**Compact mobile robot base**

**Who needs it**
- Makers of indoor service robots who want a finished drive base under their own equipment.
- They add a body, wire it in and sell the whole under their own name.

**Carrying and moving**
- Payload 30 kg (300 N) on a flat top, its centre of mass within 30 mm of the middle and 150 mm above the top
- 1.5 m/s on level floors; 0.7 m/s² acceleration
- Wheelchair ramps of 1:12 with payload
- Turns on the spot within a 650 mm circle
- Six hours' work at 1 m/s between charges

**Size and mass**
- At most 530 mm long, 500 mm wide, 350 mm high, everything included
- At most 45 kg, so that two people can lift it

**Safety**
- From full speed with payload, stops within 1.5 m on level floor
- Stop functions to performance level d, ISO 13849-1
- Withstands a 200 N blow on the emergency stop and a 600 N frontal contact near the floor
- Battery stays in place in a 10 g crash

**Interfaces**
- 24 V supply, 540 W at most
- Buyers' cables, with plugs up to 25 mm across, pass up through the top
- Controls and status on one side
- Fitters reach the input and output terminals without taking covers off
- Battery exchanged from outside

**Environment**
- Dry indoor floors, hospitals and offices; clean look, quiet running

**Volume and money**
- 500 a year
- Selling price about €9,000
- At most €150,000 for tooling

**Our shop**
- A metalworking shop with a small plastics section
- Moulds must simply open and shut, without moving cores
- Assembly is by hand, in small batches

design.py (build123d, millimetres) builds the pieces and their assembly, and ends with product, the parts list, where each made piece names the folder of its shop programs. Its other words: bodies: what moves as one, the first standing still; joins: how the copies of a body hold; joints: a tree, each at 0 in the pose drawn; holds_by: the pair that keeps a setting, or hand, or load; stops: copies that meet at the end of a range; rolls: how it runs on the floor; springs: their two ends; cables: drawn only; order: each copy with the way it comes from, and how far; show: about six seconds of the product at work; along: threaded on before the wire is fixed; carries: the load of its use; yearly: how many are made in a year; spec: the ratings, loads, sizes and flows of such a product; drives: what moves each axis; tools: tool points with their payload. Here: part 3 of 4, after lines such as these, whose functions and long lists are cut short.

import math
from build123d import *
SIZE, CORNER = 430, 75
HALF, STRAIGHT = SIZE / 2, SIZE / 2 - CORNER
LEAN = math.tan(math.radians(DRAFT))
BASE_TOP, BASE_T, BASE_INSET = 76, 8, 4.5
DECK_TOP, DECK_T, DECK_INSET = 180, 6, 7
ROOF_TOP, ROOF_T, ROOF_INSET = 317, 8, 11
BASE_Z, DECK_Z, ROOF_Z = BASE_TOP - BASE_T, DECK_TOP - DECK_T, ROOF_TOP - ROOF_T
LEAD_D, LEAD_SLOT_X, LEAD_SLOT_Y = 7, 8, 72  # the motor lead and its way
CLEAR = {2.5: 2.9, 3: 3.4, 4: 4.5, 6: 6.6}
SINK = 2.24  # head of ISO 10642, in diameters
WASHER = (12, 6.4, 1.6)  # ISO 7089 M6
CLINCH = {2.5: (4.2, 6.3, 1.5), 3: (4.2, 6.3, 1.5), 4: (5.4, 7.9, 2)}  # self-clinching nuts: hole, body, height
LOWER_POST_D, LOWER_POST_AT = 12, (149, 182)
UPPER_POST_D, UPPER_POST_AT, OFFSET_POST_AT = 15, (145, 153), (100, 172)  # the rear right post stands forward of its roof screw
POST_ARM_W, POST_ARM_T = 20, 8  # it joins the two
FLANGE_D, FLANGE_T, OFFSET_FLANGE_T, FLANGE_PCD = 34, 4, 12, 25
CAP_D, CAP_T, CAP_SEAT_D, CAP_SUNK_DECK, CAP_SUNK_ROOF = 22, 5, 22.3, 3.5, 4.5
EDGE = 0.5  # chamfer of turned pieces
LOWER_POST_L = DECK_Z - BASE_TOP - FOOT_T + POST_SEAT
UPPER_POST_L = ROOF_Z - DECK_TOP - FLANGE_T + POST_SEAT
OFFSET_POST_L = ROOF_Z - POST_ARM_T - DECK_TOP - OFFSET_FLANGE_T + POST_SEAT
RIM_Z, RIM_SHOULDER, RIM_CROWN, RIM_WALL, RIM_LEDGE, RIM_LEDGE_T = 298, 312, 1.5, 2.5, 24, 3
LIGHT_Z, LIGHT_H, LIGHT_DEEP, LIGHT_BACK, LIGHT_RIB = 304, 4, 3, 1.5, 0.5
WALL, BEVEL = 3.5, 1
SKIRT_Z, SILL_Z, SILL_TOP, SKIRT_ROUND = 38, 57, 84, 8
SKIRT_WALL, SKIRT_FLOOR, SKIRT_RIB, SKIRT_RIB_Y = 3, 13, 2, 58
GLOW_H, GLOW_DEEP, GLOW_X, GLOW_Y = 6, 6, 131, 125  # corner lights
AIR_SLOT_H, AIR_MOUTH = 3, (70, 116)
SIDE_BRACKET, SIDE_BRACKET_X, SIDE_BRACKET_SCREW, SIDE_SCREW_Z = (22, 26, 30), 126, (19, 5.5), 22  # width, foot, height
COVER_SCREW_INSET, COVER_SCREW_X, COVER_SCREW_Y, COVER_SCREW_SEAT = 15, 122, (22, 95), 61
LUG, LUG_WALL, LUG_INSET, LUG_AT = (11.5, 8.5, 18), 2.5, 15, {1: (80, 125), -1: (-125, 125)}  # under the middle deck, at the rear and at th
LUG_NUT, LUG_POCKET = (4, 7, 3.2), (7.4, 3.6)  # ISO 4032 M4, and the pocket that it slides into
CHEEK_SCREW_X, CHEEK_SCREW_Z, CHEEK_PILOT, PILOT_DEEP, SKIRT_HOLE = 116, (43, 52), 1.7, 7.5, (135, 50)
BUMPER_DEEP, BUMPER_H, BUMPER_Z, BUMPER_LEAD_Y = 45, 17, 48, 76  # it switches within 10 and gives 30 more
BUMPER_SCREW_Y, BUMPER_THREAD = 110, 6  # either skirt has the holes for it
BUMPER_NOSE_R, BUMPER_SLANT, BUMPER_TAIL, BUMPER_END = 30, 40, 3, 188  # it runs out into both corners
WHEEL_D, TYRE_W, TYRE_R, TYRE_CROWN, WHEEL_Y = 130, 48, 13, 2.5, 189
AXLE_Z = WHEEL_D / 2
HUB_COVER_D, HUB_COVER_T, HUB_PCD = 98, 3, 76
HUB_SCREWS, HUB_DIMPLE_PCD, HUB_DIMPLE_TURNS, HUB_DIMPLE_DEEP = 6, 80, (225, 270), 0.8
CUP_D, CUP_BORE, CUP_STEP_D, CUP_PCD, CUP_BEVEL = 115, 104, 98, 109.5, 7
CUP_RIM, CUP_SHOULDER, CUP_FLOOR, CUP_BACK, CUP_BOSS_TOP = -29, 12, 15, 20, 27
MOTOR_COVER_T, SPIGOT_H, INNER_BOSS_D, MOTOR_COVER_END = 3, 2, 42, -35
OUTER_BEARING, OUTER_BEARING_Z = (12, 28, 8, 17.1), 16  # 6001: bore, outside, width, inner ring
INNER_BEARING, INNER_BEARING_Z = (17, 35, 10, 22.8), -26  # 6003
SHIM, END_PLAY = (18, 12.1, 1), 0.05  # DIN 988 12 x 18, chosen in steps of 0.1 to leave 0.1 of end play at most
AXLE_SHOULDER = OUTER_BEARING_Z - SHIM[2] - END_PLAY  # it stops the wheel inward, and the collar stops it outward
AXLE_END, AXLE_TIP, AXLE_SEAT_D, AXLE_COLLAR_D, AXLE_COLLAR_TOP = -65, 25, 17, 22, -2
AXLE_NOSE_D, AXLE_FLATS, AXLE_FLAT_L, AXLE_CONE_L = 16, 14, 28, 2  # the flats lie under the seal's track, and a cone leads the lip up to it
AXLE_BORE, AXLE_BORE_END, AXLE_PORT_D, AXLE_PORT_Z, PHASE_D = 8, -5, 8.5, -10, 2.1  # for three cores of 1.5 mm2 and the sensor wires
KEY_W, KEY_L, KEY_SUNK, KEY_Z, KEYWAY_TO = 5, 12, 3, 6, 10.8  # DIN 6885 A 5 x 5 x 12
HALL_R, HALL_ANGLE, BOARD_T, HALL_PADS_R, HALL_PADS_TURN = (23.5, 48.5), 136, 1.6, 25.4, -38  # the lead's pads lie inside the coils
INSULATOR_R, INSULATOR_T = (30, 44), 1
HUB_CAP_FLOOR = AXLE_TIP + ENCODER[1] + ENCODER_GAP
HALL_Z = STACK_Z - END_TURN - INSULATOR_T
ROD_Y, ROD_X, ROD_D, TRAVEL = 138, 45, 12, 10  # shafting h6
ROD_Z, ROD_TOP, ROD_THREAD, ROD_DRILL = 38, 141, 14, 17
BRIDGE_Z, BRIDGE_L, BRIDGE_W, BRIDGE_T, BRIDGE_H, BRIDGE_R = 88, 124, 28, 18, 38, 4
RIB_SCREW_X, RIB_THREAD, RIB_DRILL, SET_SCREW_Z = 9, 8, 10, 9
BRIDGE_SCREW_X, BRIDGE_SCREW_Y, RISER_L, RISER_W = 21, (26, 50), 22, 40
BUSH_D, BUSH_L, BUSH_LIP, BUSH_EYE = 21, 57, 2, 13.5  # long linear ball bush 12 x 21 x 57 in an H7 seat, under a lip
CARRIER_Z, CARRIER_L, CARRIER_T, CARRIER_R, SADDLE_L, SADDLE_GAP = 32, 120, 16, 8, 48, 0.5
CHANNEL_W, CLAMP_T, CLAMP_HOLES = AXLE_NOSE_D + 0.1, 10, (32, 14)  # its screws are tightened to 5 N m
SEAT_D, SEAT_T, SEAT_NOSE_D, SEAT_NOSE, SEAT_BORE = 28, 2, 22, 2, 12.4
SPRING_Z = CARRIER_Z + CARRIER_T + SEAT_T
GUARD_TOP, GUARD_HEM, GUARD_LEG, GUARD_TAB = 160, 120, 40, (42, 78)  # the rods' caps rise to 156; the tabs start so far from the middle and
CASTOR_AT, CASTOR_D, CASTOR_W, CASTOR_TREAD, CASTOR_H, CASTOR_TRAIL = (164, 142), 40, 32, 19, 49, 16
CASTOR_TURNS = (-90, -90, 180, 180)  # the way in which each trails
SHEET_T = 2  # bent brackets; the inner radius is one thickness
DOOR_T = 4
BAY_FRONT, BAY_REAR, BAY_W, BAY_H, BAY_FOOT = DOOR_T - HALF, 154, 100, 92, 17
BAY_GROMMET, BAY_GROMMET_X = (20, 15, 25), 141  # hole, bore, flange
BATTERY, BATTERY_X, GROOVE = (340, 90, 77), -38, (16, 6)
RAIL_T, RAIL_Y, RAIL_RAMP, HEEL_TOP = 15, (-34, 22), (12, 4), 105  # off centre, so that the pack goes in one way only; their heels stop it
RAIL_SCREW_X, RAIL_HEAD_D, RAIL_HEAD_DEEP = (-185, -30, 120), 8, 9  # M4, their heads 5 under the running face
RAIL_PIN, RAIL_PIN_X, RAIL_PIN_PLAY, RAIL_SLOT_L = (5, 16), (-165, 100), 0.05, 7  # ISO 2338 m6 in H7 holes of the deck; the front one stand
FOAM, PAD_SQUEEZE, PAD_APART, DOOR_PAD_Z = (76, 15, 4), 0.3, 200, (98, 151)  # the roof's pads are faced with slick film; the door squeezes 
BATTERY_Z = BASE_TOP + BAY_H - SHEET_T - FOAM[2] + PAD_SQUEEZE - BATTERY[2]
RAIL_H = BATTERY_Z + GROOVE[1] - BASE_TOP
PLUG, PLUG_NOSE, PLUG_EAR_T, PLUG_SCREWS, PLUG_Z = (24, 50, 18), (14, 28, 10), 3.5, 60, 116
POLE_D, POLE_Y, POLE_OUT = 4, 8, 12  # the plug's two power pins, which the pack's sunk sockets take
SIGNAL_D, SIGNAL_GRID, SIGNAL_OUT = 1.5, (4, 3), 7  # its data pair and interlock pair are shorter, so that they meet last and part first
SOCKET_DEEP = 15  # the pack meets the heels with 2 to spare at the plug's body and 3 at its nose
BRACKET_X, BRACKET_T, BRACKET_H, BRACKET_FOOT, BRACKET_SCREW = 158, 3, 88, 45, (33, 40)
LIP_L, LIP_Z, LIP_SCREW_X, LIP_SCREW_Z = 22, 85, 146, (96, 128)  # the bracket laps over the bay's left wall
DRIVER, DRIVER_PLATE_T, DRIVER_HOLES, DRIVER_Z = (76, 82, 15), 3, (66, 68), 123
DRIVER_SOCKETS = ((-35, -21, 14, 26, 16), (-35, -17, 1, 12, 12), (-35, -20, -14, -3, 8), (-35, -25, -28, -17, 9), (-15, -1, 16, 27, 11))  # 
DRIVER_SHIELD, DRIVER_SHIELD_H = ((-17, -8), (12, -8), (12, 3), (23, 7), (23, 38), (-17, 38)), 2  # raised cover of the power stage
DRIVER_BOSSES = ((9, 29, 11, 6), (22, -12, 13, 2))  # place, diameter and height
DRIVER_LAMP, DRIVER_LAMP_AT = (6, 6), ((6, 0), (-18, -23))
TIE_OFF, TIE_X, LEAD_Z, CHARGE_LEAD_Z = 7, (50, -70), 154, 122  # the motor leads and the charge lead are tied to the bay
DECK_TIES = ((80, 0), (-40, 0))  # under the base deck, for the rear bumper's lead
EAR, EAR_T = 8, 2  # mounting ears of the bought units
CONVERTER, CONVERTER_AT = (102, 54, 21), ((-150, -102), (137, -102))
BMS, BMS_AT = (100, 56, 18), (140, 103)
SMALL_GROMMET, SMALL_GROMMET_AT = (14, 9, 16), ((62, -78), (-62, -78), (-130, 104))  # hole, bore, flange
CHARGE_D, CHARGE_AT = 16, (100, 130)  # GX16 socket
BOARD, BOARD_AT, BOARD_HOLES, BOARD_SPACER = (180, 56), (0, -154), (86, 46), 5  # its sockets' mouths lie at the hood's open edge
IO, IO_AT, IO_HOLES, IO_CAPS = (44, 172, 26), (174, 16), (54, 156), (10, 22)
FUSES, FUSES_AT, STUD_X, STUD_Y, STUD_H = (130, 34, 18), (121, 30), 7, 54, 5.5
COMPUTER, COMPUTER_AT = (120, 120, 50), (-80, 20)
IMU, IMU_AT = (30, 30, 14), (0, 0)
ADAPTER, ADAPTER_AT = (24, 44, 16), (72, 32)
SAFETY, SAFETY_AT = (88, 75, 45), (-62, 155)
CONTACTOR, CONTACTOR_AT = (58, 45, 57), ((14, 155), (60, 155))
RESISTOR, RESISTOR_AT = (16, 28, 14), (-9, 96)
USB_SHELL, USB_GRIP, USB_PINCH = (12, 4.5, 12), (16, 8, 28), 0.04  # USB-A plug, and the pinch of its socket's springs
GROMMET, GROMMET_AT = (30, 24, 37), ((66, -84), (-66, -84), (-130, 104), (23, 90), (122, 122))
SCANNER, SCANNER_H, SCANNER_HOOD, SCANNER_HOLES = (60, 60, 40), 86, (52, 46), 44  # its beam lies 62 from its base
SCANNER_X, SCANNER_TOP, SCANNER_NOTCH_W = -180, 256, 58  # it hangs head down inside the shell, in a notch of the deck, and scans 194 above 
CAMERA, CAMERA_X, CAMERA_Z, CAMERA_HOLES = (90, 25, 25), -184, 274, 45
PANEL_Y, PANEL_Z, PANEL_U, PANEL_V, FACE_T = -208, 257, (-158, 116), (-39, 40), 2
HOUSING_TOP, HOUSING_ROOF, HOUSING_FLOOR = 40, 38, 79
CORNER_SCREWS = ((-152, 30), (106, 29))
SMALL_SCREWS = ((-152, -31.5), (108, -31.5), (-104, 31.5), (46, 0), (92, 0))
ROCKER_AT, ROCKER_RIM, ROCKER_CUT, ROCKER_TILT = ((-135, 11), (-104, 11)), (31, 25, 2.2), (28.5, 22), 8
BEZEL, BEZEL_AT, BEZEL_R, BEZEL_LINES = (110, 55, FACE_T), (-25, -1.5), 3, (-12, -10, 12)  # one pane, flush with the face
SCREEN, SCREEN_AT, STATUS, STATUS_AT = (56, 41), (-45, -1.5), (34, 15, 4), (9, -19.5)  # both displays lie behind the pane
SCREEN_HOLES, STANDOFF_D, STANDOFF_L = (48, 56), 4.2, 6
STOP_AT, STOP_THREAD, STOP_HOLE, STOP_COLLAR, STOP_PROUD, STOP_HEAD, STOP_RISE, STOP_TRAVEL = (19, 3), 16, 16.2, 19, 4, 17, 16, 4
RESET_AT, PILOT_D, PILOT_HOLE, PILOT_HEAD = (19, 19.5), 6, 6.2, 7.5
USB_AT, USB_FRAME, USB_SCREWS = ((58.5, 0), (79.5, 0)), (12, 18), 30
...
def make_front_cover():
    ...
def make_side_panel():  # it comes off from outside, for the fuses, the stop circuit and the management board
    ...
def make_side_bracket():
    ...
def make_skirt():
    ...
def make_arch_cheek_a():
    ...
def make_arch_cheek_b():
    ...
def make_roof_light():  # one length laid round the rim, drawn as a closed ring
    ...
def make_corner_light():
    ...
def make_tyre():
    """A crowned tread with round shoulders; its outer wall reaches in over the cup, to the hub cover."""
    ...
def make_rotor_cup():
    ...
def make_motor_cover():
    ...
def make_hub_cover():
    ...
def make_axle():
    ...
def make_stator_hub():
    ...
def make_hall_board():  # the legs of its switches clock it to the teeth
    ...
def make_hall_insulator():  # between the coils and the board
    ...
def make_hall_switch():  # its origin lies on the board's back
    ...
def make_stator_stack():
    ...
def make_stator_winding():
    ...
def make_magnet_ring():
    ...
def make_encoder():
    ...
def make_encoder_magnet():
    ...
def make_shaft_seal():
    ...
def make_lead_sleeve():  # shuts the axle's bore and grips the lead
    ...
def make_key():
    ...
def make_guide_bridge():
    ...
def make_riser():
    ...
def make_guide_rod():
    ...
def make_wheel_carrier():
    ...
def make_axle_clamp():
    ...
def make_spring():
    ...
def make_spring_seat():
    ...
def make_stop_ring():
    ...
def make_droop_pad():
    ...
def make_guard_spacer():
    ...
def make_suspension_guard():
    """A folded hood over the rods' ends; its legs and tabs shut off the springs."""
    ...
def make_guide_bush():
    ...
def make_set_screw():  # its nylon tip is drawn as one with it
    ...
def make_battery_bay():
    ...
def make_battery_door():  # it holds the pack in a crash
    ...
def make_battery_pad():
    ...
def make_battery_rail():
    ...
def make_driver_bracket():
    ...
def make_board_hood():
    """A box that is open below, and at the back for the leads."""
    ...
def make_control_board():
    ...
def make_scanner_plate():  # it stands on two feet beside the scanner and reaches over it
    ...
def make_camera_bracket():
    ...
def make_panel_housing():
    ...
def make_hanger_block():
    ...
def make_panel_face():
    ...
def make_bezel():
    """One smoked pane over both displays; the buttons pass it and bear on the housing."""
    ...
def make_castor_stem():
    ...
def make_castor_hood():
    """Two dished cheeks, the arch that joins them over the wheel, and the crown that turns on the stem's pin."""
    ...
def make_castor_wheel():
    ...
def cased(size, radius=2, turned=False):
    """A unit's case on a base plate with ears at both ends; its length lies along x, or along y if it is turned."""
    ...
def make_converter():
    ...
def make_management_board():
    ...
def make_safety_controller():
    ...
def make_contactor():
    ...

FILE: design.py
def make_precharge_resistor():
    with BuildPart() as unit:
        Box(*RESISTOR, align=UP)
        chamfer(unit.edges().filter_by(Axis.Y).group_by(Axis.Z)[-1], 1.5)
        Box(RESISTOR[0] / 2, RESISTOR[1] + 2 * EAR, EAR_T, align=UP)
        holes(RESISTOR_HOLES, CLEAR[3], 0, EAR_T)
        entries(RESISTOR_TERMINALS)
    return unit.part


def make_imu():
    with BuildPart() as unit:
        add(cased(IMU, turned=True))
        entries(IMU_LEAD)
    return unit.part


def make_serial_adapter():
    with BuildPart() as unit:
        add(cased(ADAPTER, turned=True))
        entries(ADAPTER_TERMINALS)
    return unit.part


def make_computer():
    with BuildPart() as unit:
        add(cased(COMPUTER, 5, turned=True))
        with Locations((0, 0, COMPUTER[2])), GridLocations(8, 0, 13, 1):  # cooling fins
            Box(4, COMPUTER[0], 16, mode=Mode.SUBTRACT)
        usb_ports(COMPUTER_PORTS)
        entries(COMPUTER_INLET)
    return unit.part


def make_usb_plug():
    with BuildPart() as plug:
        with BuildSketch():
            RectangleRounded(USB_GRIP[0], USB_GRIP[1], 2)
        extrude(amount=USB_GRIP[2])
        Box(*USB_SHELL, align=DOWN)
    return plug.part


def make_fuse_block():
    length, _, top = FUSES
    with BuildPart() as unit:
        add(cased(FUSES, turned=True))
        with BuildSketch(Plane.XY.offset(top)):  # caps of the main and the drive fuse
            with Locations((0, -28), (0, 18)):
                SlotOverall(22, 10)
        extrude(amount=6)
        rounds([(-5, -28), (-5, 18)], 5, top, top + 8)
        with Locations(*[(0, y, top) for y in (-56, -46, -14, -5, 4)]):  # blade fuses
            Box(18, 4, 2, align=UP)
        rounds([(side * STUD_X, STUD_Y) for side in (-1, 1)], 11, top, top + 3)  # studs of the feed, with a wall between them
        rounds([(side * STUD_X, STUD_Y) for side in (-1, 1)], 5, top, top + 10)
        block(-0.75, 0.75, STUD_Y - 8, length / 2, top, top + 11)
        block(-6.5, 6.5, -length / 2, -length / 2 - EAR, 0, top - 2)  # spare terminals
        cross_holes([(-2, -length / 2 - EAR, 6), (-2, -length / 2 - EAR, 12)], LEFT, 4.5, ENTRY_DEEP)
        entries(FUSE_TERMINALS)
    return unit.part


def make_battery():  # its cells, their taps and the protection board are shut inside
    end = BATTERY[0] / 2
    with BuildPart() as pack:
        Box(*BATTERY, align=UP)
        fillet(pack.edges(), 2)
        for y in RAIL_Y:
            block(-end, end, y - GROOVE[0] / 2, y + GROOVE[0] / 2, 0, GROOVE[1], Mode.SUBTRACT)
        with Locations((end, 0, PLUG_Z - BATTERY_Z)):  # socket
            Box(2 * SOCKET_DEEP, PLUG_NOSE[1] + 0.6, PLUG_NOSE[2] + 0.6, mode=Mode.SUBTRACT)
        cross_holes([(end - SOCKET_DEEP, side * POLE_Y, PLUG_Z - BATTERY_Z) for side in (-1, 1)], REAR, POLE_D, POLE_OUT)
        cross_holes([(end - SOCKET_DEEP, y, PLUG_Z - BATTERY_Z + z) for y, z in SIGNAL_PINS], REAR, SIGNAL_D, SIGNAL_OUT)
        with Locations((-end, 0, BATTERY[2] / 2)):  # sunk handle
            Box(40, 70, 30, mode=Mode.SUBTRACT)
            Box(5, 70, 6, align=(Align.MIN, Align.CENTER, Align.CENTER))
    return pack.part


def make_battery_plug():
    forward = (Align.MAX, Align.CENTER, Align.CENTER)
    with BuildPart() as plug:
        Box(*PLUG, align=forward)
        Box(PLUG_EAR_T, PLUG_SCREWS + 10, PLUG[2], align=forward)
        with Locations((-PLUG[0], 0)):
            Box(*PLUG_NOSE, align=forward)
        chamfer(plug.faces().sort_by(Axis.X)[0].edges(), 2)
        cross_holes([(0, side * PLUG_SCREWS / 2, 0) for side in (-1, 1)], REAR, CLEAR[3], PLUG_EAR_T)
        cross_holes([(-PLUG[0] - PLUG_NOSE[0], side * POLE_Y, 0) for side in (-1, 1)], FRONT, POLE_D, PLUG[0])
        cross_holes([(-PLUG[0] - PLUG_NOSE[0], y, z) for y, z in SIGNAL_PINS], FRONT, SIGNAL_D, PLUG[0])
    return plug.part


def contact_pin(d, out):
    with BuildPart() as pin:
        Cylinder(d / 2, PLUG[0] + out, align=UP)
        fillet(rims(pin, (d, PLUG[0] + out)), 0.4 * d)
    return pin.part


def make_roof_socket():  # its origin lies under its mouth
    (width, deep, height), (nose_w, nose_l, nose_h) = ROOF_SOCKET, ROOF_PLUG_NOSE
    with BuildPart() as socket:
        block(-width / 2, width / 2, -deep, 0, 0, height)
        with Locations((0, 0, height / 2)):
            Box(nose_w + 0.2, 2 * nose_l + 1, nose_h + 0.2, mode=Mode.SUBTRACT)
        block(nose_w / 2 - 2.9, width / 2, -deep, 0, 0, height / 2 - 1.1)  # key
        with BuildSketch(Plane.YZ):  # ramp for the latch
            Polygon((-LATCH_AT, height), (3 - LATCH_AT, height), (-LATCH_AT, height + 0.7), align=None)
        extrude(amount=LATCH_W / 2, both=True)
        holes(ROOF_SOCKET_HOLES, 3, 0, 6)
    return socket.part


def make_roof_plug():
    (nose_w, nose_l, _), length, top = ROOF_PLUG_NOSE, ROOF_PLUG[1], ROOF_SOCKET[2]
    with BuildPart() as plug:
        with Locations((0, 0, top / 2)):
            Box(*ROOF_PLUG, align=(Align.CENTER, Align.MIN, Align.CENTER))
            Box(*ROOF_PLUG_NOSE, align=(Align.CENTER, Align.MAX, Align.CENTER))
        block(nose_w / 2 - 3, nose_w / 2, -nose_l, 0, 0, top / 2 - 1, Mode.SUBTRACT)  # keyway
        with BuildSketch(Plane.YZ):  # latch
            Polygon((length, top / 2), (length, top + 2), (-LATCH_AT - 3, top + 2), (-LATCH_AT - 3, top + 0.9), (-LATCH_AT, top + 0.1), (-LATCH_AT, top + 0.9),
                    (length - 5, top + 0.9), (length - 5, top / 2), align=None)
        extrude(amount=LATCH_W / 2, both=True)
    return plug.part


def make_tie_mount():
    with BuildPart() as mount:
        Box(19, 19, 3, align=UP)
        with BuildSketch(Plane.YZ):  # the tie
            with Locations((0, TIE_OFF)):
                Circle(4.6)
                Circle(3.6, mode=Mode.SUBTRACT)
        extrude(amount=1.8, both=True)
    return mount.part


def make_motor_driver():
    width, height, deep = DRIVER
    with BuildPart() as unit:
        with BuildSketch():
            RectangleRounded(width, height, 3)
        extrude(amount=deep)
        with Locations(*[(x, y, DRIVER_PLATE_T) for x, y in corners(width / 2, height / 2)]):  # room for the screws
            Box(20, 22, deep, align=UP, mode=Mode.SUBTRACT)
        holes(grid(DRIVER_HOLES), CLEAR[3], 0, DRIVER_PLATE_T)
        with BuildSketch(Plane.XY.offset(deep)) as shield:
            Polygon(*DRIVER_SHIELD, align=None)
            fillet(shield.vertices(), 4)
        extrude(amount=DRIVER_SHIELD_H)
        for u0, u1, v0, v1, rise in DRIVER_SOCKETS:
            block(u0, u1, v0, v1, deep, deep + rise)
            block(u0 + 1.5, u1 - 1.5, v0 + 1.5, v1 - 1.5, deep + 3, deep + rise, Mode.SUBTRACT)
        for u, v, d, rise in DRIVER_BOSSES:
            rounds([(u, v)], d, deep, deep + rise)
            holes([(u, v)], d - 3, deep - 2, deep + rise)
        holes(DRIVER_LAMP_AT, DRIVER_LAMP[0], deep - 1, deep + DRIVER_SHIELD_H)
        entries(DRIVER_TERMINALS)
    return unit.part


def make_driver_lamp():
    with BuildPart() as lamp:
        Cylinder(DRIVER_LAMP[0] / 2, DRIVER_LAMP[1], align=UP)
        fillet(lamp.edges().sort_by(Axis.Z)[-1], 1)
    return lamp.part


def make_io_case():
    width, length, height = IO
    with BuildPart() as unit:
        Box(*IO, align=UP)
        chamfer(unit.edges().group_by(Axis.Z)[-1], 1)
        for y in (IO_CAPS[0] - length / 2, length / 2 - IO_CAPS[1]):  # seams of the end caps
            block(-width, width, y - 0.5, y + 0.5, EAR_T, height, Mode.SUBTRACT)
            block(1 - width / 2, width / 2 - 1, y - 0.5, y + 0.5, EAR_T, height - 1)
        with GridLocations(0, IO_HOLES[1], 1, 2):  # feet, with their ends turned up
            Box(IO_HOLES[0] + 10, 9, EAR_T, align=UP)
            with GridLocations(IO_HOLES[0] + 9, 0, 2, 1):
                Box(1, 9, 5, align=UP)
        rounds([(side * 13, length / 2 - 8) for side in (-1, 1)], 5.5, height, height + 3)  # screws of the far cap
        entries(IO_LEAD)
        holes(grid(IO_HOLES), CLEAR[3], 0, EAR_T)
        block(width / 2 - 6, width / 2, -length / 2 + 12, length / 2 - 26, 14, 23, Mode.SUBTRACT)  # for the terminals
        block(-17, -5, -length / 2, -length / 2 + 8, 7, 19, Mode.SUBTRACT)  # network socket
        block(10, 15, -length / 2, -length / 2 + 3, 12, 17, Mode.SUBTRACT)  # for the lamp
        with BuildSketch(Plane.XY.offset(height)):  # latches of the channels
            with Locations((-9, -6)), GridLocations(0, 20, 1, 7):
                SlotOverall(14, 6)
        extrude(amount=1.5)
        rounds([(12, 20 * k - 6) for k in range(-3, 4)], 5, height, height + 3)
    return unit.part


def make_io_terminals():
    width, length, _ = IO
    with BuildPart() as strip:
        block(width / 2 - 6, width / 2 - 1, -length / 2 + 12, length / 2 - 26, 14, 23)
        with Locations((width / 2, -7, 18.5)), GridLocations(0, 16, 1, 8):
            Box(8, 9, 9, mode=Mode.SUBTRACT)
    return strip.part


def make_io_lamp():
    with BuildPart() as lamp:
        block(10, 15, -IO[1] / 2, -IO[1] / 2 + 3, 12, 17)
    return lamp.part


def make_scanner():
    root, tip = SCANNER_HOOD
    with BuildPart() as unit:
        with BuildSketch():
            RectangleRounded(SCANNER[0], SCANNER[1], 6)
        extrude(amount=SCANNER[2])
        revolve(half_section((0, SCANNER[2]), (root, SCANNER[2]), (tip, SCANNER_H), (0, SCANNER_H)), Axis.Z)
        fillet(rims(unit, (tip, SCANNER_H)), 3)
        holes(SCANNER_SCREWS, 3, 0, 7)
        entries(SCANNER_TERMINALS)
    return unit.part


def make_camera():
    with BuildPart() as unit:
        with BuildSketch():
            SlotOverall(CAMERA[0], CAMERA[1])
        extrude(amount=CAMERA[2])
        holes([(x, 0) for x in (-32, -17, 4, 33)], 9, CAMERA[2] - 1, CAMERA[2])  # lenses and projector
        holes([(side * CAMERA_HOLES / 2, 0) for side in (-1, 1)], 3, 0, 6)
    return unit.part

def make_bumper():  # its origin is the robot's
    slant, nose = math.radians(BUMPER_SLANT), -HALF - BUMPER_DEEP
    x, y = -STRAIGHT - (CORNER + BUMPER_TAIL) * math.cos(slant), STRAIGHT + (CORNER + BUMPER_TAIL) * math.sin(slant)
    shoulder, top = y - (x - nose) / math.tan(slant), BUMPER_Z + BUMPER_H / 2
    with BuildPart() as bumper:
        with BuildSketch(Plane.XY.offset(top - BUMPER_H)) as plan:
            Polygon((nose, shoulder), (nose, -shoulder), (x, -y), (-STRAIGHT, -STRAIGHT), (-STRAIGHT, STRAIGHT), (x, y), align=None)
            fillet(plan.vertices().group_by(Axis.X)[0], BUMPER_NOSE_R)
            outline(-BUMPER_TAIL)
            window(nose, -BUMPER_END, -SIZE, SIZE, mode=Mode.INTERSECT)
            outline(0, Mode.SUBTRACT)
        extrude(amount=BUMPER_H)
        block(-HALF - 10, -HALF, BUMPER_LEAD_Y - 4, BUMPER_LEAD_Y + 4, top, SILL_Z + AIR_SLOT_H + 1)  # outlet of the lead
        cross_holes(BUMPER_SCREWS, REAR, 3, BUMPER_THREAD)
    return bumper.part


def make_charge_socket():
    with BuildPart() as socket:
        revolve(half_section((0, -12), (9, -12), (9, -7.5), (CHARGE_D, -7.5), (CHARGE_D, -2.5), (19, -2.5), (19, 0), (CHARGE_D, 0), (CHARGE_D, 11.5), (13.2, 11.5), (13.2, 1), (0, 1)), Axis.Z)
        rounds([(-3.8, 0), (3.8, 0)], 2, 1, 9.5)
    return socket.part


def make_rocker_housing():
    (length, width, rim), (cut_l, cut_w) = ROCKER_RIM, ROCKER_CUT
    with BuildPart() as housing:
        Box(length, width, rim, align=UP)
        fillet(housing.edges().filter_by(Axis.Z), 1)
        chamfer(housing.faces().sort_by(Axis.Z)[-1].edges(), 0.5)
        Box(cut_l - 0.3, cut_w - 0.3, 17, align=DOWN)
        with BuildSketch(Plane.XZ):  # snap wedges
            Polygon((cut_l / 2 - 0.2, -0.8), (cut_l / 2 + 0.1, -FACE_T), (cut_l / 2 + 0.6, -FACE_T - 0.2), (cut_l / 2 - 0.2, -11), align=None)
            mirror(about=Plane.YZ)
        extrude(amount=5, both=True)
        block(1.15 - cut_l / 2, cut_l / 2 - 1.15, 0.85 - cut_w / 2, cut_w / 2 - 0.85, -5.6, rim, Mode.SUBTRACT)
        with Locations(Location((0, 0, rim / 2), (90, 0, 0))):
            Cylinder(0.65, cut_w - 0.8, mode=Mode.SUBTRACT)
        with Locations(*[(x, y, -17) for x in (0, 10) for y in (-5.5, 5.5)]):  # push-on tabs
            Box(0.8, 6.3, 9, align=DOWN)
    return housing.part


def make_rocker():
    r = ROCKER_CUT[0] / 2 - 1.3
    with BuildPart() as rocker:
        with BuildSketch(Plane.XZ):
            Circle(r)
            Polygon((-r, -2), (r, -2), (r, 5), (0, 3), (-r, 5), align=None, mode=Mode.INTERSECT)
        extrude(amount=ROCKER_CUT[1] / 2 - 1, both=True)
        Cylinder(0.6, ROCKER_CUT[1] - 0.9, rotation=(90, 0, 0))
        holes([(3, 0)], 4, 3, 6)  # lamp window
    return rocker.part


def make_rocker_lamp():
    with BuildPart() as lens:
        rounds([(3, 0)], 4, 3, 4)
    return lens.part


def make_stop_body():  # its origin lies on the housing
    top = BEZEL[2] + STOP_PROUD
    with BuildPart() as body:
        revolve(half_section((0, -22), (15, -22), (15, -9), (STOP_THREAD, -9), (STOP_THREAD, 0), (STOP_COLLAR, 0), (STOP_COLLAR, top), (13.2, top), (13.2, -3), (0, -3)), Axis.Z)
        with Locations((0, 0, -22)), GridLocations(7, 7, 2, 2):  # solder tabs
            Box(2.8, 0.5, 6, align=DOWN)
    return body.part


def make_stop_head():
    with BuildPart() as head:
        revolve(half_section((0, 1), (13, 1), (13, 8.5), (STOP_HEAD, 8.5), (STOP_HEAD, STOP_RISE), (0, STOP_RISE)), Axis.Z)
        fillet(rims(head, (STOP_HEAD, STOP_RISE)), 1.5)
    return head.part


def make_reset_button():  # its plunger is drawn as one with it
    top = BEZEL[2]
    with BuildPart() as button:
        revolve(half_section((0, -18), (5, -18), (5, -9), (PILOT_D, -9), (PILOT_D, 0), (PILOT_HEAD, 0), (PILOT_HEAD, top), (5, top), (5, top - 0.5), (4, top - 0.5), (4, top), (0, top)), Axis.Z)
    return button.part


def make_display():
    with BuildPart() as display:
        Box(SCREEN[0] + 2, SCREEN_HOLES[1] + 6, BOARD_T, align=DOWN)
        holes(grid(SCREEN_HOLES), 3.2, -BOARD_T, 0)
        Box(*SCREEN, STANDOFF_L - 0.2, align=UP)
        block(-8, 8, -4, 4, -BOARD_T - 6, -BOARD_T)  # socket
    return display.part


def make_status_display():
    with BuildPart() as display:
        Box(*STATUS, align=DOWN)
        block(-6, 6, -3, 3, -STATUS[2] - 4, -STATUS[2])  # socket
    return display.part


def make_usb_socket():
    with BuildPart() as socket:
        with BuildSketch():
            SlotOverall(USB_SCREWS + 8, USB_FRAME[0], rotation=90)
        extrude(amount=-5)
        Box(*USB_FRAME, 24, align=DOWN)
        Box(*USB_FRAME, FACE_T + 0.8, align=UP)
        block(-4.7, 4.7, -7.7, 7.7, -7, FACE_T + 1, Mode.SUBTRACT)
        block(-2, 0, -5.5, 5.5, -7, FACE_T)  # USB-A tongue
        holes([(0, side * USB_SCREWS / 2) for side in (-1, 1)], 2.5, -5, 0)
    return socket.part


def make_usb_hub():
    apart = USB_HUB_DEEP[1] - USB_HUB_DEEP[0]
    with BuildPart() as unit:
        Box(*USB_HUB, align=DOWN)
        fillet(unit.edges().filter_by(Axis.Z), 2)
        holes([(0, side * apart / 2) for side in (-1, 1)], 3, -7, 0)
        usb_ports(HUB_PORT)
    return unit.part


# Standard parts

def tube(outside, bore, length):
    with BuildPart() as part:
        Cylinder(outside / 2, length, align=UP)
        holes([(0, 0)], bore, 0, length)
    return part.part


def bearing_race(size):
    """The outer ring, with its balls and the seals that lie under its faces."""
    _, outside, width, ring = size
    with BuildPart() as race:
        add(tube(outside, ring + 0.2, width))
        holes([(0, 0)], outside - 4, 0, 0.3)
        holes([(0, 0)], outside - 4, width - 0.3, width)
    return race.part


def dowel(d, length):
    with BuildPart() as pin:
        Cylinder(d / 2, length, align=UP)
        chamfer(pin.edges().filter_by(GeomType.CIRCLE), EDGE)
    return pin.part


def clinch_nut(d):
    hole, body, height = CLINCH[d]
    with BuildPart() as part:
        revolve(half_section((d, -0.9), (hole, -0.9), (hole, 0), (body, 0), (body, height), (d, height)), Axis.Z)
    return part.part


def grommet(hole, bore, flange, panel):
    with BuildPart() as part:
        revolve(half_section((bore, -2), (flange, -2), (flange, 0), (hole, 0), (hole, panel), (flange, panel), (flange, panel + 2), (bore, panel + 2)), Axis.Z)
        fillet(rims(part, (bore, -2), (flange, -2), (flange, panel + 2), (bore, panel + 2)), 0.8)
    return part.part


def nut(d, flats, height):
    with BuildPart() as part:
        with BuildSketch():
            RegularPolygon(flats / 2, 6, major_radius=False)
            Circle(d / 2, mode=Mode.SUBTRACT)
        extrude(amount=height)
    return part.part


def screw(standard, d, length):
    """ISO 4762 cap, ISO 7380 button and ISO 10642 countersunk screws, and pan-head tapping screws."""
    tip = [(0.8 * d, -length), (d, 0.1 * d - length)]
    if standard == "ISO4762":
        across = {2.5: 4.5, 3: 5.5, 4: 7, 6: 10}[d]
        head = [(d, 0), (across, 0), (across, 0.9 * d), (across - 0.2 * d, d), (0, d)]
    elif standard == "ISO10642":
        head = [(d, (1 - SINK) * d / 2), (SINK * d, 0), (0, 0)]
    elif standard == "ISO7380":
        head = [(d, 0), (1.9 * d, 0), (1.9 * d, 0.12 * d), (1.5 * d, 0.38 * d), (0.85 * d, 0.55 * d), (0, 0.55 * d)]
    else:
        tip = [(0.2 * d, -length), (d, 0.8 * d - length)]
        head = [(d, 0), (1.9 * d, 0), (1.9 * d, 0.48 * d), (1.25 * d, 0.83 * d), (0, 0.83 * d)]
    with BuildPart() as part:
        revolve(half_section((0, -length), *tip, *head), Axis.Z)
        with BuildSketch(Plane.XY.offset(head[-1][1])):
            RegularPolygon((0.4 if standard == "ISO4762" else 0.31) * d, 6, major_radius=False)
        extrude(amount=-0.42 * d, mode=Mode.SUBTRACT)
    return part.part


SCREWS = {
    "Castor screw": ("ISO10642", 4, 16), "Post screw": ("ISO4762", 6, 25), "Flange bolt": ("ISO4762", 6, 16), "Cap screw": ("ISO10642", 6, 20),
    "Rod cap screw": ("ISO10642", 6, 16), "Rod screw": ("ISO4762", 6, 16), "Clamp screw": ("ISO4762", 6, 50), "Bridge screw": ("ISO4762", 6, 40),
    "Hub screw": ("ISO4762", 2.5, 8), "Motor screw": ("ISO4762", 2.5, 8), "Bay screw": ("ISO4762", 4, 8), "Unit screw": ("ISO4762", 3, 8),
    "Driver screw": ("ISO4762", 3, 6), "Flange screw": ("ISO4762", 3, 10), "Board screw": ("ISO4762", 3, 12), "Hood screw": ("TAPPING", 2.9, 25),
    "Cover screw": ("ISO4762", 4, 12), "Lug screw": ("ISO7380", 4, 12), "Cheek screw": ("TAPPING", 2.2, 6.5), "Bumper screw": ("ISO4762", 3, 8),
    "Scanner screw": ("ISO10642", 3, 8), "Rim screw": ("ISO4762", 3, 8), "Hanger screw": ("ISO4762", 3, 18), "Camera screw": ("ISO4762", 3, 6),
    "Corner screw": ("ISO4762", 3, 6), "Face screw": ("ISO7380", 2.5, 6), "Display screw": ("ISO7380", 3, 6), "Socket screw": ("ISO7380", 3, 6),
    "Plug screw": ("ISO7380", 3, 6), "Door screw": ("ISO7380", 4, 10), "Side screw": ("ISO7380", 4, 10), "Lip screw": ("ISO7380", 3, 8), "Rib screw": ("ISO4762", 4, 40),
    "Rail screw": ("ISO4762", 4, 12), "Arm screw": ("ISO10642", 6, 16), "Offset flange screw": ("ISO4762", 3, 18),
}

# Places: each list has the left side first
SIDES = ("left", "right")
UNITS = [Rot(0, 0, turn) * Pos(0, -ROD_Y, 0) for turn in (0, 180)]
WHEELS = [Rot(0, 0, turn) * Pos(0, -WHEEL_Y, AXLE_Z) * Rot(90, 0, 0) for turn in (0, 180)]
RODS = [unit * Pos(side * ROD_X, 0, 0) for unit in UNITS for side in (-1, 1)]
CASTORS = [Pos(x, y, CASTOR_H) * Rot(0, 0, turn) for (x, y), turn in zip(corners(*CASTOR_AT), CASTOR_TURNS)]
CASTOR_WHEELS = [castor * Pos(CASTOR_TRAIL, 0, CASTOR_D / 2 - CASTOR_H) * Rot(-90, 0, 0) for castor in CASTORS]
PANEL = Pos(0, PANEL_Y, PANEL_Z) * Rot(90, 0, 0)
HOUSING = PANEL * Pos(0, 0, -FACE_T)
ROCKERS = [PANEL * Pos(u, v) * Rot(0, 0, 90) for u, v in ROCKER_AT]
TIES = [(TIE_X[0], -1, LEAD_Z), (TIE_X[0], 1, LEAD_Z), (TIE_X[1], 1, CHARGE_LEAD_Z)]
TURNED = [Rot(0, 0, 0), Rot(0, 0, 180)]
FLIP = Rot(180, 0, 0)
HALL_FRAMES = [wheel * Pos(0, 0, HALL_Z) * FLIP for wheel in WHEELS]
HOUSING_Z = PANEL_Z + HOUSING_TOP
HUB_Y = [PANEL_Y + FACE_T + deep for deep in USB_HUB_DEEP]
AT = {
    "driver": Pos(BRACKET_X + BRACKET_T, 0, DRIVER_Z) * Rot(0, 90, 0) * Rot(0, 0, 90), "bms": Pos(*BMS_AT, BASE_TOP),
    "12 V": Pos(*CONVERTER_AT[0], BASE_TOP) * TURNED[1], "5 V": Pos(*CONVERTER_AT[1], BASE_TOP),
    "io": Pos(*IO_AT, DECK_TOP), "fuses": Pos(*FUSES_AT, DECK_TOP), "computer": Pos(*COMPUTER_AT, DECK_TOP), "imu": Pos(*IMU_AT, DECK_TOP), "adapter": Pos(*ADAPTER_AT, DECK_TOP),
    "safety": Pos(*SAFETY_AT, DECK_TOP), "first": Pos(*CONTACTOR_AT[0], DECK_TOP), "second": Pos(*CONTACTOR_AT[1], DECK_TOP), "resistor": Pos(*RESISTOR_AT, DECK_TOP),
    "scanner": Pos(SCANNER_X, 0, SCANNER_TOP) * FLIP,
    "hub": Pos(USB_HUB_U, sum(HUB_Y) / 2, HOUSING_Z - SHEET_T), "roof": Pos(ROOF_SOCKET_U, PANEL_Y + FACE_T + HOUSING_FLOOR, PANEL_Z + PANEL_V[0] + SHEET_T),
}
USB_PLUGS = {**{name: AT["computer"] * port for name, port in COMPUTER_PORTS.items()}, "computer": AT["hub"] * HUB_PORT["computer"]}


def placed(spots, z, shape, frame=Location()):
    return [frame * Pos(x, y, z) * shape for x, y in spots]


if __name__ == "__main__":
    bolt = {name: screw(*size) for name, size in SCREWS.items()}
    cap, seat, stop_ring, bush, foam = make_screw_cap(), make_spring_seat(), make_stop_ring(), make_guide_bush(), make_battery_pad()
    cheek_a, cheek_b, glow, converter = make_arch_cheek_a(), make_arch_cheek_b(), make_corner_light(), make_converter()
    cheek_screws = [Pos(x, y, z) * Rot(math.copysign(90, -y), 0, 0) for x, y in corners(CHEEK_SCREW_X, HALF) for z in CHEEK_SCREW_Z]
    front = Rot(0, -90, 0) * Rot(0, 0, -90)
    camera_at, charge_at, door_at = Pos(CAMERA_X, 0, CAMERA_Z) * front, Pos(WALL - HALF, *CHARGE_AT) * front, Pos(BAY_FRONT, 0, 0) * front
    side_at, scanner_at = Pos(0, HALF - WALL, 0) * Rot(90, 0, 0) * Rot(0, 180, 0), Pos(SCANNER_X, 0, DECK_TOP)
    lip_at = [Pos(LIP_SCREW_X, -BAY_W / 2, z) * Rot(90, 0, 0) for z in LIP_SCREW_Z]
    each = lambda places, shape: [place * shape for place in places]

    assembly = Compound(children=[
        Pos(0, 0, BASE_Z) * make_base_deck(),  # Base deck-1
        Pos(0, 0, DECK_Z) * make_middle_deck(),  # Middle deck-1
        Pos(0, 0, ROOF_Z) * make_roof_plate(),  # Roof plate-1
        *placed(corners(*LOWER_POST_AT), BASE_TOP, make_post_foot()),  # Post foot
        *placed(corners(*LOWER_POST_AT), DECK_Z - LOWER_POST_L, make_lower_post()),  # Lower post
        *placed(corners(*LOWER_POST_AT), BASE_Z, FLIP * bolt["Post screw"]),  # Post screw
        *placed(UPPER_POSTS, DECK_TOP, make_post_flange()),  # Post flange
        *placed(UPPER_POSTS, ROOF_Z - UPPER_POST_L, make_upper_post()),  # Upper post
        *placed(UPPER_POSTS, DECK_TOP, FLIP * bolt["Flange bolt"]),  # Flange bolt
        *placed(FLANGE_SCREWS, DECK_TOP + FLANGE_T, bolt["Flange screw"]),  # Flange screw
        Pos(*OFFSET_POST_AT, DECK_TOP) * make_offset_flange(),  # Offset flange-1
        Pos(*OFFSET_POST_AT, ROOF_Z - POST_ARM_T - OFFSET_POST_L) * make_offset_post(),  # Offset post-1
        *placed([OFFSET_POST_AT], DECK_TOP, FLIP * bolt["Post screw"]),  # Post screw
        *placed(OFFSET_FLANGE_SCREWS, DECK_TOP + OFFSET_FLANGE_T, bolt["Offset flange screw"]),  # Offset flange screw
        Plane((*OFFSET_POST_AT, ROOF_Z - POST_ARM_T), x_dir=POST_ARM, z_dir=ABOVE).location * make_post_arm(),  # Post arm-1
        Pos(*OFFSET_POST_AT, ROOF_Z) * bolt["Arm screw"],  # Arm screw-1
        *placed(corners(*LOWER_POST_AT), DECK_TOP - CAP_SUNK_DECK, cap),  # Screw cap
        *placed(corners(*UPPER_POST_AT), ROOF_TOP - CAP_SUNK_ROOF, cap),  # Screw cap
        *placed(corners(*LOWER_POST_AT), DECK_TOP - CAP_SUNK_DECK + CAP_T, bolt["Cap screw"]),  # Cap screw
        *placed(corners(*UPPER_POST_AT), ROOF_TOP - CAP_SUNK_ROOF + CAP_T, bolt["Cap screw"]),  # Cap screw

        *placed(corners(*CASTOR_AT), CASTOR_H, make_castor_boss()),  # Castor boss
        *each(CASTORS, make_castor_stem()),  # Castor stem
        *each(CASTORS, make_castor_hood()),  # Castor hood
        *each(CASTOR_WHEELS, make_castor_wheel()),  # Castor wheel
        *placed(CASTOR_SCREWS, BASE_TOP, bolt["Castor screw"]),  # Castor screw

        *[unit * Pos(side * BRIDGE_SCREW_X, sum(BRIDGE_SCREW_Y) / 2, BASE_TOP) * make_riser() for unit in UNITS for side in (-1, 1)],  # Riser
        *each(UNITS, Pos(0, 0, BRIDGE_Z) * make_guide_bridge()),  # Guide bridge
        *placed(BRIDGE_SCREWS, BRIDGE_Z + BRIDGE_T, tube(*WASHER)),  # Washer
        *placed(BRIDGE_SCREWS, BRIDGE_Z + BRIDGE_T + WASHER[2], bolt["Bridge screw"]),  # Bridge screw
        *each(RODS, Pos(0, 0, BRIDGE_Z + BRIDGE_H - BUSH_LIP - BUSH_L) * bush),  # Guide bush
        *[unit * Pos(side * (ROD_X + BUSH_D / 2), 0, BRIDGE_Z + SET_SCREW_Z) * Rot(0, 90 * side, 0) * make_set_screw() for unit in UNITS for side in (-1, 1)],  # Set screw
        *each(RODS, Pos(0, 0, BRIDGE_Z + BRIDGE_H) * make_droop_pad()),  # Droop pad
        *[copy for unit in UNITS for copy in placed(RIB_SCREWS, BRIDGE_Z + BRIDGE_H, make_guard_spacer(), unit)],  # Guard spacer
        *each(UNITS, make_suspension_guard()),  # Suspension guard
        *[copy for unit in UNITS for copy in placed(RIB_SCREWS, GUARD_TOP, bolt["Rib screw"], unit)],  # Rib screw
        *each(UNITS, Pos(0, 0, CARRIER_Z) * make_wheel_carrier()),  # Wheel carrier
        *each(RODS, Pos(0, 0, ROD_Z) * make_guide_rod()),  # Guide rod
        *each(RODS, Pos(0, 0, CARRIER_Z) * FLIP * bolt["Rod screw"]),  # Rod screw
        *each(RODS, Pos(0, 0, SPRING_Z - SEAT_T) * seat),  # Spring seat
        *each(RODS, Pos(0, 0, SPRING_Z) * make_spring()),  # Spring
        *each(RODS, Pos(0, 0, SPRING_Z + SEAT_NOSE) * stop_ring),  # Stop ring
        *each(RODS, Pos(0, 0, ROD_TOP) * cap),  # Screw cap
        *each(RODS, Pos(0, 0, ROD_TOP + CAP_T) * bolt["Rod cap screw"]),  # Rod cap screw
        *each(UNITS, Pos(0, 0, AXLE_Z + AXLE_FLATS / 2) * make_axle_clamp()),  # Axle clamp
        *[copy for unit in UNITS for copy in placed(grid(CLAMP_HOLES), CARRIER_Z, FLIP * tube(*WASHER), unit)],  # Washer
        *[copy for unit in UNITS for copy in placed(grid(CLAMP_HOLES), CARRIER_Z - WASHER[2], FLIP * bolt["Clamp screw"], unit)],  # Clamp screw

        *each(WHEELS, make_axle()),  # Axle
        *each(WHEELS, Pos(0, AXLE_SEAT_D / 2 - KEY_SUNK, KEY_Z) * make_key()),  # Key
        *each(WHEELS, Pos(0, -AXLE_COLLAR_D / 2, AXLE_PORT_Z) * Rot(-90, 0, 0) * tube(AXLE_PORT_D - 0.1, LEAD_D, 6)),  # Lead bush
        *each(WHEELS, Pos(0, 0, AXLE_END) * make_lead_sleeve()),  # Lead sleeve
        *each(WHEELS, Rot(0, 0, 90) * make_stator_hub()),  # Stator hub
        *each(WHEELS, make_stator_stack()),  # Stator stack
        *each(WHEELS, make_stator_winding()),  # Stator winding
        *each([frame * place for frame in HALL_FRAMES for place in HALL_PLACES], make_hall_switch()),  # Hall switch
        *each(HALL_FRAMES, Pos(0, 0, -INSULATOR_T) * make_hall_insulator()),  # Hall insulator
        *each(HALL_FRAMES, make_hall_board()),  # Hall board
        *each(WHEELS, Pos(0, 0, AXLE_SHOULDER) * tube(*SHIM)),  # Shim ring
        *each(WHEELS, Pos(0, 0, AXLE_TIP) * make_encoder()),  # Encoder
        *each(WHEELS, make_rotor_cup()),  # Rotor cup
        *each(WHEELS, make_magnet_ring()),  # Magnet ring
        *each(WHEELS, Pos(0, 0, OUTER_BEARING_Z) * tube(OUTER_BEARING[3], OUTER_BEARING[0], OUTER_BEARING[2])),  # Outer bearing cone
        *each(WHEELS, Pos(0, 0, OUTER_BEARING_Z) * bearing_race(OUTER_BEARING)),  # Outer bearing race
        *each(WHEELS, Pos(0, 0, INNER_BEARING_Z) * tube(INNER_BEARING[3], INNER_BEARING[0], INNER_BEARING[2])),  # Inner bearing cone
        *each(WHEELS, Pos(0, 0, INNER_BEARING_Z) * bearing_race(INNER_BEARING)),  # Inner bearing race
        *each(WHEELS, make_motor_cover()),  # Motor cover
        *each(WHEELS, Pos(0, 0, MOTOR_COVER_END + EDGE) * make_shaft_seal()),  # Shaft seal
        *[copy for wheel in WHEELS for copy in placed(circle_of(CUP_PCD, HUB_SCREWS, 30), CUP_RIM - MOTOR_COVER_T, FLIP * bolt["Motor screw"], wheel)],  # Motor screw
        *each(WHEELS, make_tyre()),  # Tyre
        *each(WHEELS, make_hub_cover()),  # Hub cover
        *each(WHEELS, Pos(0, 0, HUB_CAP_FLOOR) * make_encoder_magnet()),  # Encoder magnet
        *[copy for wheel in WHEELS for copy in placed(circle_of(HUB_PCD, HUB_SCREWS), CUP_BACK + HUB_COVER_T, bolt["Hub screw"], wheel)],  # Hub screw

        *placed(RAIL_PINS, BASE_Z, dowel(*RAIL_PIN)),  # Rail pin
        *placed([(0, y) for y in RAIL_Y], BASE_TOP, make_battery_rail()),  # Battery rail
        *placed(RAIL_SCREWS, BASE_TOP + RAIL_H - RAIL_HEAD_DEEP, bolt["Rail screw"]),  # Rail screw
        Pos(0, 0, BASE_TOP) * make_battery_bay(),  # Battery bay-1
        *placed(DOOR_SCREWS, -SHEET_T, FLIP * clinch_nut(4), door_at),  # Door nut
        *each(lip_at, Pos(0, 0, -SHEET_T) * FLIP * clinch_nut(3)),  # Lip nut
        Pos(BAY_GROMMET_X, BAY_W / 2, PLUG_Z) * Rot(90, 0, 0) * grommet(*BAY_GROMMET, SHEET_T),  # Bay grommet-1
        *[Pos(BATTERY_X + side * PAD_APART / 2, 0, BASE_TOP + BAY_H - SHEET_T) * FLIP * foam for side in (-1, 1)],  # Battery pad
        *placed([(0, z) for z in DOOR_PAD_Z], 0, FLIP * foam, door_at),  # Battery pad
        door_at * make_battery_door(),  # Battery door-1
        *placed(DOOR_SCREWS, DOOR_T, bolt["Door screw"], door_at),  # Door screw
        Pos(BRACKET_X, 0, PLUG_Z) * make_battery_plug(),  # Battery plug-1
        *[Pos(BRACKET_X - PLUG_NOSE[0], side * POLE_Y, PLUG_Z) * front * contact_pin(POLE_D, POLE_OUT) for side in (-1, 1)],  # Plug contact
        *[Pos(BRACKET_X - PLUG_NOSE[0], y, PLUG_Z + z) * front * contact_pin(SIGNAL_D, SIGNAL_OUT) for y, z in SIGNAL_PINS],  # Signal contact
        *[Pos(BRACKET_X - PLUG_EAR_T, side * PLUG_SCREWS / 2, PLUG_Z) * front * bolt["Plug screw"] for side in (-1, 1)],  # Plug screw
        *[Pos(x, side * BAY_W / 2, z) * Rot(-90 * side, 0, 0) * make_tie_mount() for x, side, z in TIES],  # Tie mount
        *placed(DECK_TIES, BASE_Z, FLIP * make_tie_mount()),  # Tie mount
        Pos(BATTERY_X, 0, BATTERY_Z) * make_battery(),  # Battery-1
        Pos(BRACKET_X, 0, BASE_TOP) * make_driver_bracket(),  # Driver bracket-1
        *placed(BAY_SCREWS, BASE_TOP + SHEET_T, bolt["Bay screw"]),  # Bay screw
        *placed(BRACKET_SCREWS, BASE_TOP + BRACKET_T, bolt["Bay screw"]),  # Bay screw
        *each(lip_at, Pos(0, 0, BRACKET_T) * bolt["Lip screw"]),  # Lip screw
        AT["driver"] * make_motor_driver(),  # Motor driver-1
        *placed(DRIVER_LAMP_AT, DRIVER[2] - 1, make_driver_lamp(), AT["driver"]),  # Driver lamp
        *placed(grid(DRIVER_HOLES), DRIVER_PLATE_T, bolt["Driver screw"], AT["driver"]),  # Driver screw
        AT["12 V"] * converter,  # Converter 12 V-1
        AT["5 V"] * converter,  # Converter 5 V-1
        AT["bms"] * make_management_board(),  # Management board-1
        *placed(LOWER_UNIT_SCREWS, BASE_TOP + EAR_T, bolt["Unit screw"]),  # Unit screw
        *placed(SMALL_GROMMET_AT, BASE_Z, grommet(*SMALL_GROMMET, BASE_T)),  # Small grommet

        *placed(GROMMET_AT, DECK_Z, grommet(*GROMMET, DECK_T)),  # Grommet
        *placed(BOARD_SCREWS, DECK_TOP, tube(6, 3.2, BOARD_SPACER)),  # Board spacer
        Pos(*BOARD_AT, DECK_TOP + BOARD_SPACER) * make_control_board(),  # Control board-1
        *placed(BOARD_SCREWS, DECK_TOP + BOARD_SPACER + BOARD_T, bolt["Board screw"]),  # Board screw
        Pos(0, HOOD_Y, DECK_TOP) * make_board_hood(),  # Board hood-1
        *placed(HOOD_SCREWS, DECK_Z, FLIP * bolt["Hood screw"]),  # Hood screw
        AT["io"] * make_io_case(),  # IO case-1
        AT["io"] * make_io_terminals(),  # IO terminals-1
        AT["io"] * make_io_lamp(),  # IO lamp-1
        AT["fuses"] * make_fuse_block(),  # Fuse block-1
        AT["computer"] * make_computer(),  # Computer-1
        *each(USB_PLUGS.values(), make_usb_plug()),  # USB plug
        AT["imu"] * make_imu(),  # Inertial unit-1
        AT["adapter"] * make_serial_adapter(),  # Serial adapter-1
        AT["safety"] * make_safety_controller(),  # Safety controller-1
        *each([AT["first"], AT["second"]], make_contactor()),  # Contactor
        AT["resistor"] * make_precharge_resistor(),  # Precharge resistor-1
        *placed(UPPER_UNIT_SCREWS, DECK_TOP + EAR_T, bolt["Unit screw"]),  # Unit screw
        scanner_at * make_scanner_plate(),  # Scanner plate-1
        AT["scanner"] * make_scanner(),  # Scanner-1
        *placed(SCANNER_SCREWS, -BRACKET_T, FLIP * bolt["Scanner screw"], AT["scanner"]),  # Scanner screw
        *placed(SCANNER_PLATE_HOLES, BRACKET_T, bolt["Unit screw"], scanner_at),  # Unit screw

        *[Pos(x, HALF - WALL, z - SIDE_SCREW_Z) * Rot(0, 0, -90) * make_side_bracket() for x, z in SIDE_SCREWS],  # Side bracket

        *[copy for deck in (BASE_TOP, DECK_TOP) for copy in placed(SIDE_BRACKET_SCREWS, deck + BRACKET_T, bolt["Unit screw"])],  # Unit screw
        side_at * make_side_panel(),  # Side panel-1
        *placed(SIDE_SCREWS, WALL, bolt["Side screw"], side_at),  # Side screw
        make_rear_cover(),  # Rear cover-1
        make_front_cover(),  # Front cover-1
        *placed(LUGS, DECK_Z - LUG_WALL - LUG_NUT[2] + (LUG_INSET - WALL) * LEAN, nut(*LUG_NUT)),  # Lug nut
        *placed(LUGS, DECK_TOP, bolt["Lug screw"]),  # Lug screw
        charge_at * make_charge_socket(),  # Charge socket-1
        charge_at * Pos(0, 0, WALL) * nut(CHARGE_D, 18, 2),  # Charge socket nut-1
        *[Pos(0, 0, SILL_Z + GLOW_H / 2) * turn * glow for turn in (FLIP, TURNED[1])],  # Corner light
        *each(TURNED, make_skirt()),  # Skirt
        *each(TURNED, cheek_a),  # Arch cheek A
        *each(TURNED, cheek_b),  # Arch cheek B
        *each(cheek_screws, bolt["Cheek screw"]),  # Cheek screw
        *placed(ALL_COVER_SCREWS, COVER_SCREW_SEAT, FLIP * bolt["Cover screw"]),  # Cover screw
        *each(TURNED, make_bumper()),  # Bumper
        *[turn * Pos(x + SKIRT_WALL + (SILL_Z - z) * LEAN, y, z) * Rot(0, 90, 0) * bolt["Bumper screw"] for turn in TURNED for x, y, z in BUMPER_SCREWS],  # Bumper screw

        make_roof_rim(),  # Roof rim-1
        *placed(ALL_RIM_SCREWS, ROOF_Z - RIM_LEDGE_T, FLIP * bolt["Rim screw"]),  # Rim screw
        Pos(0, 0, LIGHT_Z) * make_roof_light(),  # Roof light-1
        Pos(CAMERA_X, 0, ROOF_Z) * make_camera_bracket(),  # Camera bracket-1
        camera_at * make_camera(),  # Camera-1
        *placed([(-CAMERA_HOLES / 2, 0), (CAMERA_HOLES / 2, 0)], -SHEET_T, FLIP * bolt["Camera screw"], camera_at),  # Camera screw
        *placed(CAMERA_BRACKET_HOLES, -SHEET_T, FLIP * bolt["Camera screw"], Pos(CAMERA_X, 0, ROOF_Z)),  # Camera screw

        HOUSING * make_panel_housing(),  # Panel housing-1
        *placed(CORNER_SCREWS, -FACE_T - SHEET_T, FLIP * clinch_nut(3), PANEL),  # Corner nut
        *placed(SMALL_SCREWS, -FACE_T - SHEET_T, FLIP * clinch_nut(2.5), PANEL),  # Face nut
        *placed(HANGERS, HOUSING_Z, make_hanger_block()),  # Hanger block
        *placed(HANGERS, HOUSING_Z - SHEET_T, FLIP * bolt["Hanger screw"]),  # Hanger screw
        AT["hub"] * make_usb_hub(),  # USB hub-1
        *placed([(USB_HUB_U, y) for y in HUB_Y], HOUSING_Z, bolt["Socket screw"]),  # Socket screw
        AT["roof"] * make_roof_socket(),  # Roof socket-1
        *placed(ROOF_SOCKET_HOLES, -SHEET_T, FLIP * bolt["Socket screw"], AT["roof"]),  # Socket screw
        AT["roof"] * make_roof_plug(),  # Roof plug-1
        PANEL * make_panel_face(),  # Panel face-1
        HOUSING * make_bezel(),  # Bezel-1
        *placed(CORNER_SCREWS, 0, bolt["Corner screw"], PANEL),  # Corner screw
        *placed([*SMALL_SCREWS, *USB_HOLES], 0, bolt["Face screw"], PANEL),  # Face screw
        *placed(grid(SCREEN_HOLES, SCREEN_AT), 0, FLIP * tube(STANDOFF_D, 3, STANDOFF_L), HOUSING),  # Standoff
        HOUSING * Pos(*SCREEN_AT, -STANDOFF_L) * make_display(),  # Display-1
        *placed(grid(SCREEN_HOLES, SCREEN_AT), -STANDOFF_L - BOARD_T, FLIP * bolt["Display screw"], HOUSING),  # Display screw
        HOUSING * Pos(*STATUS_AT) * make_status_display(),  # Status display-1
        *each(ROCKERS, make_rocker_housing()),  # Rocker housing
        *each(ROCKERS, Pos(0, 0, ROCKER_RIM[2] / 2) * Rot(0, ROCKER_TILT, 0) * make_rocker()),  # Rocker
        *each(ROCKERS, Pos(0, 0, ROCKER_RIM[2] / 2) * Rot(0, ROCKER_TILT, 0) * make_rocker_lamp()),  # Rocker lamp
        HOUSING * Pos(*STOP_AT) * make_stop_body(),  # Stop body-1
        PANEL * Pos(*STOP_AT) * make_stop_head(),  # Stop head-1
        HOUSING * Pos(*STOP_AT, -SHEET_T) * FLIP * nut(STOP_THREAD, 19, 4),  # Stop nut-1
        HOUSING * Pos(*RESET_AT) * make_reset_button(),  # Reset button-1
        HOUSING * Pos(*RESET_AT, -SHEET_T) * FLIP * nut(PILOT_D, 10, 3.2),  # Pilot nut-1
        *placed(USB_AT, -FACE_T, make_usb_socket(), PANEL),  # USB socket
    ])


def made(name, material, finish, **more):
    return {name: {"folder": name.lower().replace(" ", "_"), "material": material, "finish": finish, **more}}


def bought(name, what, finish, grams=None, material=None, **more):
    facts = {"bought": what, "finish": finish, "grams": grams, "material": material, **more}
    return {name: {key: value for key, value in facts.items() if value is not None}}


def thread(d, pitch, z0, z1, male=False, spots=((0, 0),)):
    return [{"male": male, "d": d, "pitch": pitch, "from": [x, y, z0], "to": [x, y, z1]} for x, y in spots]


def n(name, first=1, last=None):
    """The copies of a piece from first to last."""
    return [f"{name}-{k}" for k in range(first, (last or first) + 1)]


def of_side(k, name, count=1, after=0):
    """The copies on side k, of which each side has count."""
    return n(name, after + k * count + 1, after + (k + 1) * count)


def put(copies, way=None, travel=60, **more):
    return {"put": copies, **({"from": list(way), "travel": travel} if way else {}), **more}


def lead(d, *points, start="frame", on="frame", finish="black rubber"):
    """A cable along straight runs, with a bend of three and a quarter diameters' radius at each corner; its first bend stays with its start."""
    points = [Vector(p) for p in points]
    ways = [(b - a).normalized() for a, b in zip(points, points[1:])]
    through = [(points[0], ways[0])]
    for corner, before, after in zip(points[1:], ways, ways[1:]):
        back = 3.25 * d * math.tan(math.radians(before.get_angle(after)) / 2)
        through += [(corner - before * back, before), (corner + after * back, after)]
    through.append((points[-1], ways[-1]))
    return {"d": d, "finish": finish, "through": [[on if k > 2 else start, [round(v, 2) for v in p], [round(v, 3) for v in way]] for k, (p, way) in enumerate(through)]}


def pair(*points, apart=(1.8, 1.2)):
    """A red and a black wire, side by side: so far apart in x and in z."""
    return [lead(1.4, *[(x + side * apart[0], y, z + side * apart[1]) for x, y, z in points], finish=f"{colour} plastic") for side, colour in ((0.5, "red"), (-0.5, "black"))]


def leave(terminal, run, beyond=0):
    """A lead's first two points: on its terminal, or so far beyond it, and at the end of its straight run."""
    return tuple((terminal * Pos(0, 0, z)).position for z in (beyond, beyond + run))


def reach(terminal, run, beyond=0):
    return leave(terminal, run, beyond)[::-1]


ALU, STEEL_SHEET, STAINLESS = "aluminium 6061-T6", "steel DC01", "stainless steel 303"
BLACK, WHITE, GRAPHITE = "#161616 paint", "#f2f2f2 paint", "#2b2b2c paint"
CASTOR_NAME = "hooded swivel castor, 40 x 19 wheel, threaded stem M8 x 15, 25 kg"
MOTOR_NAME = "frameless outer-rotor motor 104 x 30, 18 slots, 20 poles, with Hall notches and winding thermistor, 24 V, 6.5 N m at 8 A"
ENCODER_NAME = "magnetic shaft-end encoder, 10 mm head, 4096 counts a turn, A/B, 5 V"
DRIVER_NAME = "two-channel brushless servo driver 12 to 48 V, 2 x 10 A, RS485, with encoder, quick-stop and thermistor inputs"
IO_NAME = "digital I/O module, 8 in, 8 out, USB 5 V 2 W"
ROCKER_NAME = "rocker switch with green lamp 31 x 25, cut-out 28.5 x 22, 2-pole, 16 A, 24 V"
STOP_NAME = "emergency stop button 16 mm, 17 mm head, twist release, 2 NC, 3 A"
BATTERY_NAME = "lithium battery pack 24 V 30 Ah with its protection and balancing board, thermistor and 30 A fuse inside, RS485, output switched on by an interlock"
PLUG_NAME = "floating drawer connector, 2 poles 40 A that mate first, and 4 signal pins that mate last"
CHARGE_NAME = "GX16 charge socket, 2 poles, 7 A"
SCANNER_NAME = "safety laser scanner 60 x 60 x 86, 15 Hz, 24 V 4 W: protective fields to 4 m, field inputs, two safe outputs, USB"
SAFETY_NAME = "two-channel safety controller 24 V 3 W, PL d: stop, scanner and two bumper inputs, speed monitor for two axes, monitored reset, feedback loop, instant and delayed outputs"
BRIGHT_SCREWS = ("Hub screw", "Flange screw", "Offset flange screw", "Unit screw", "Driver screw")
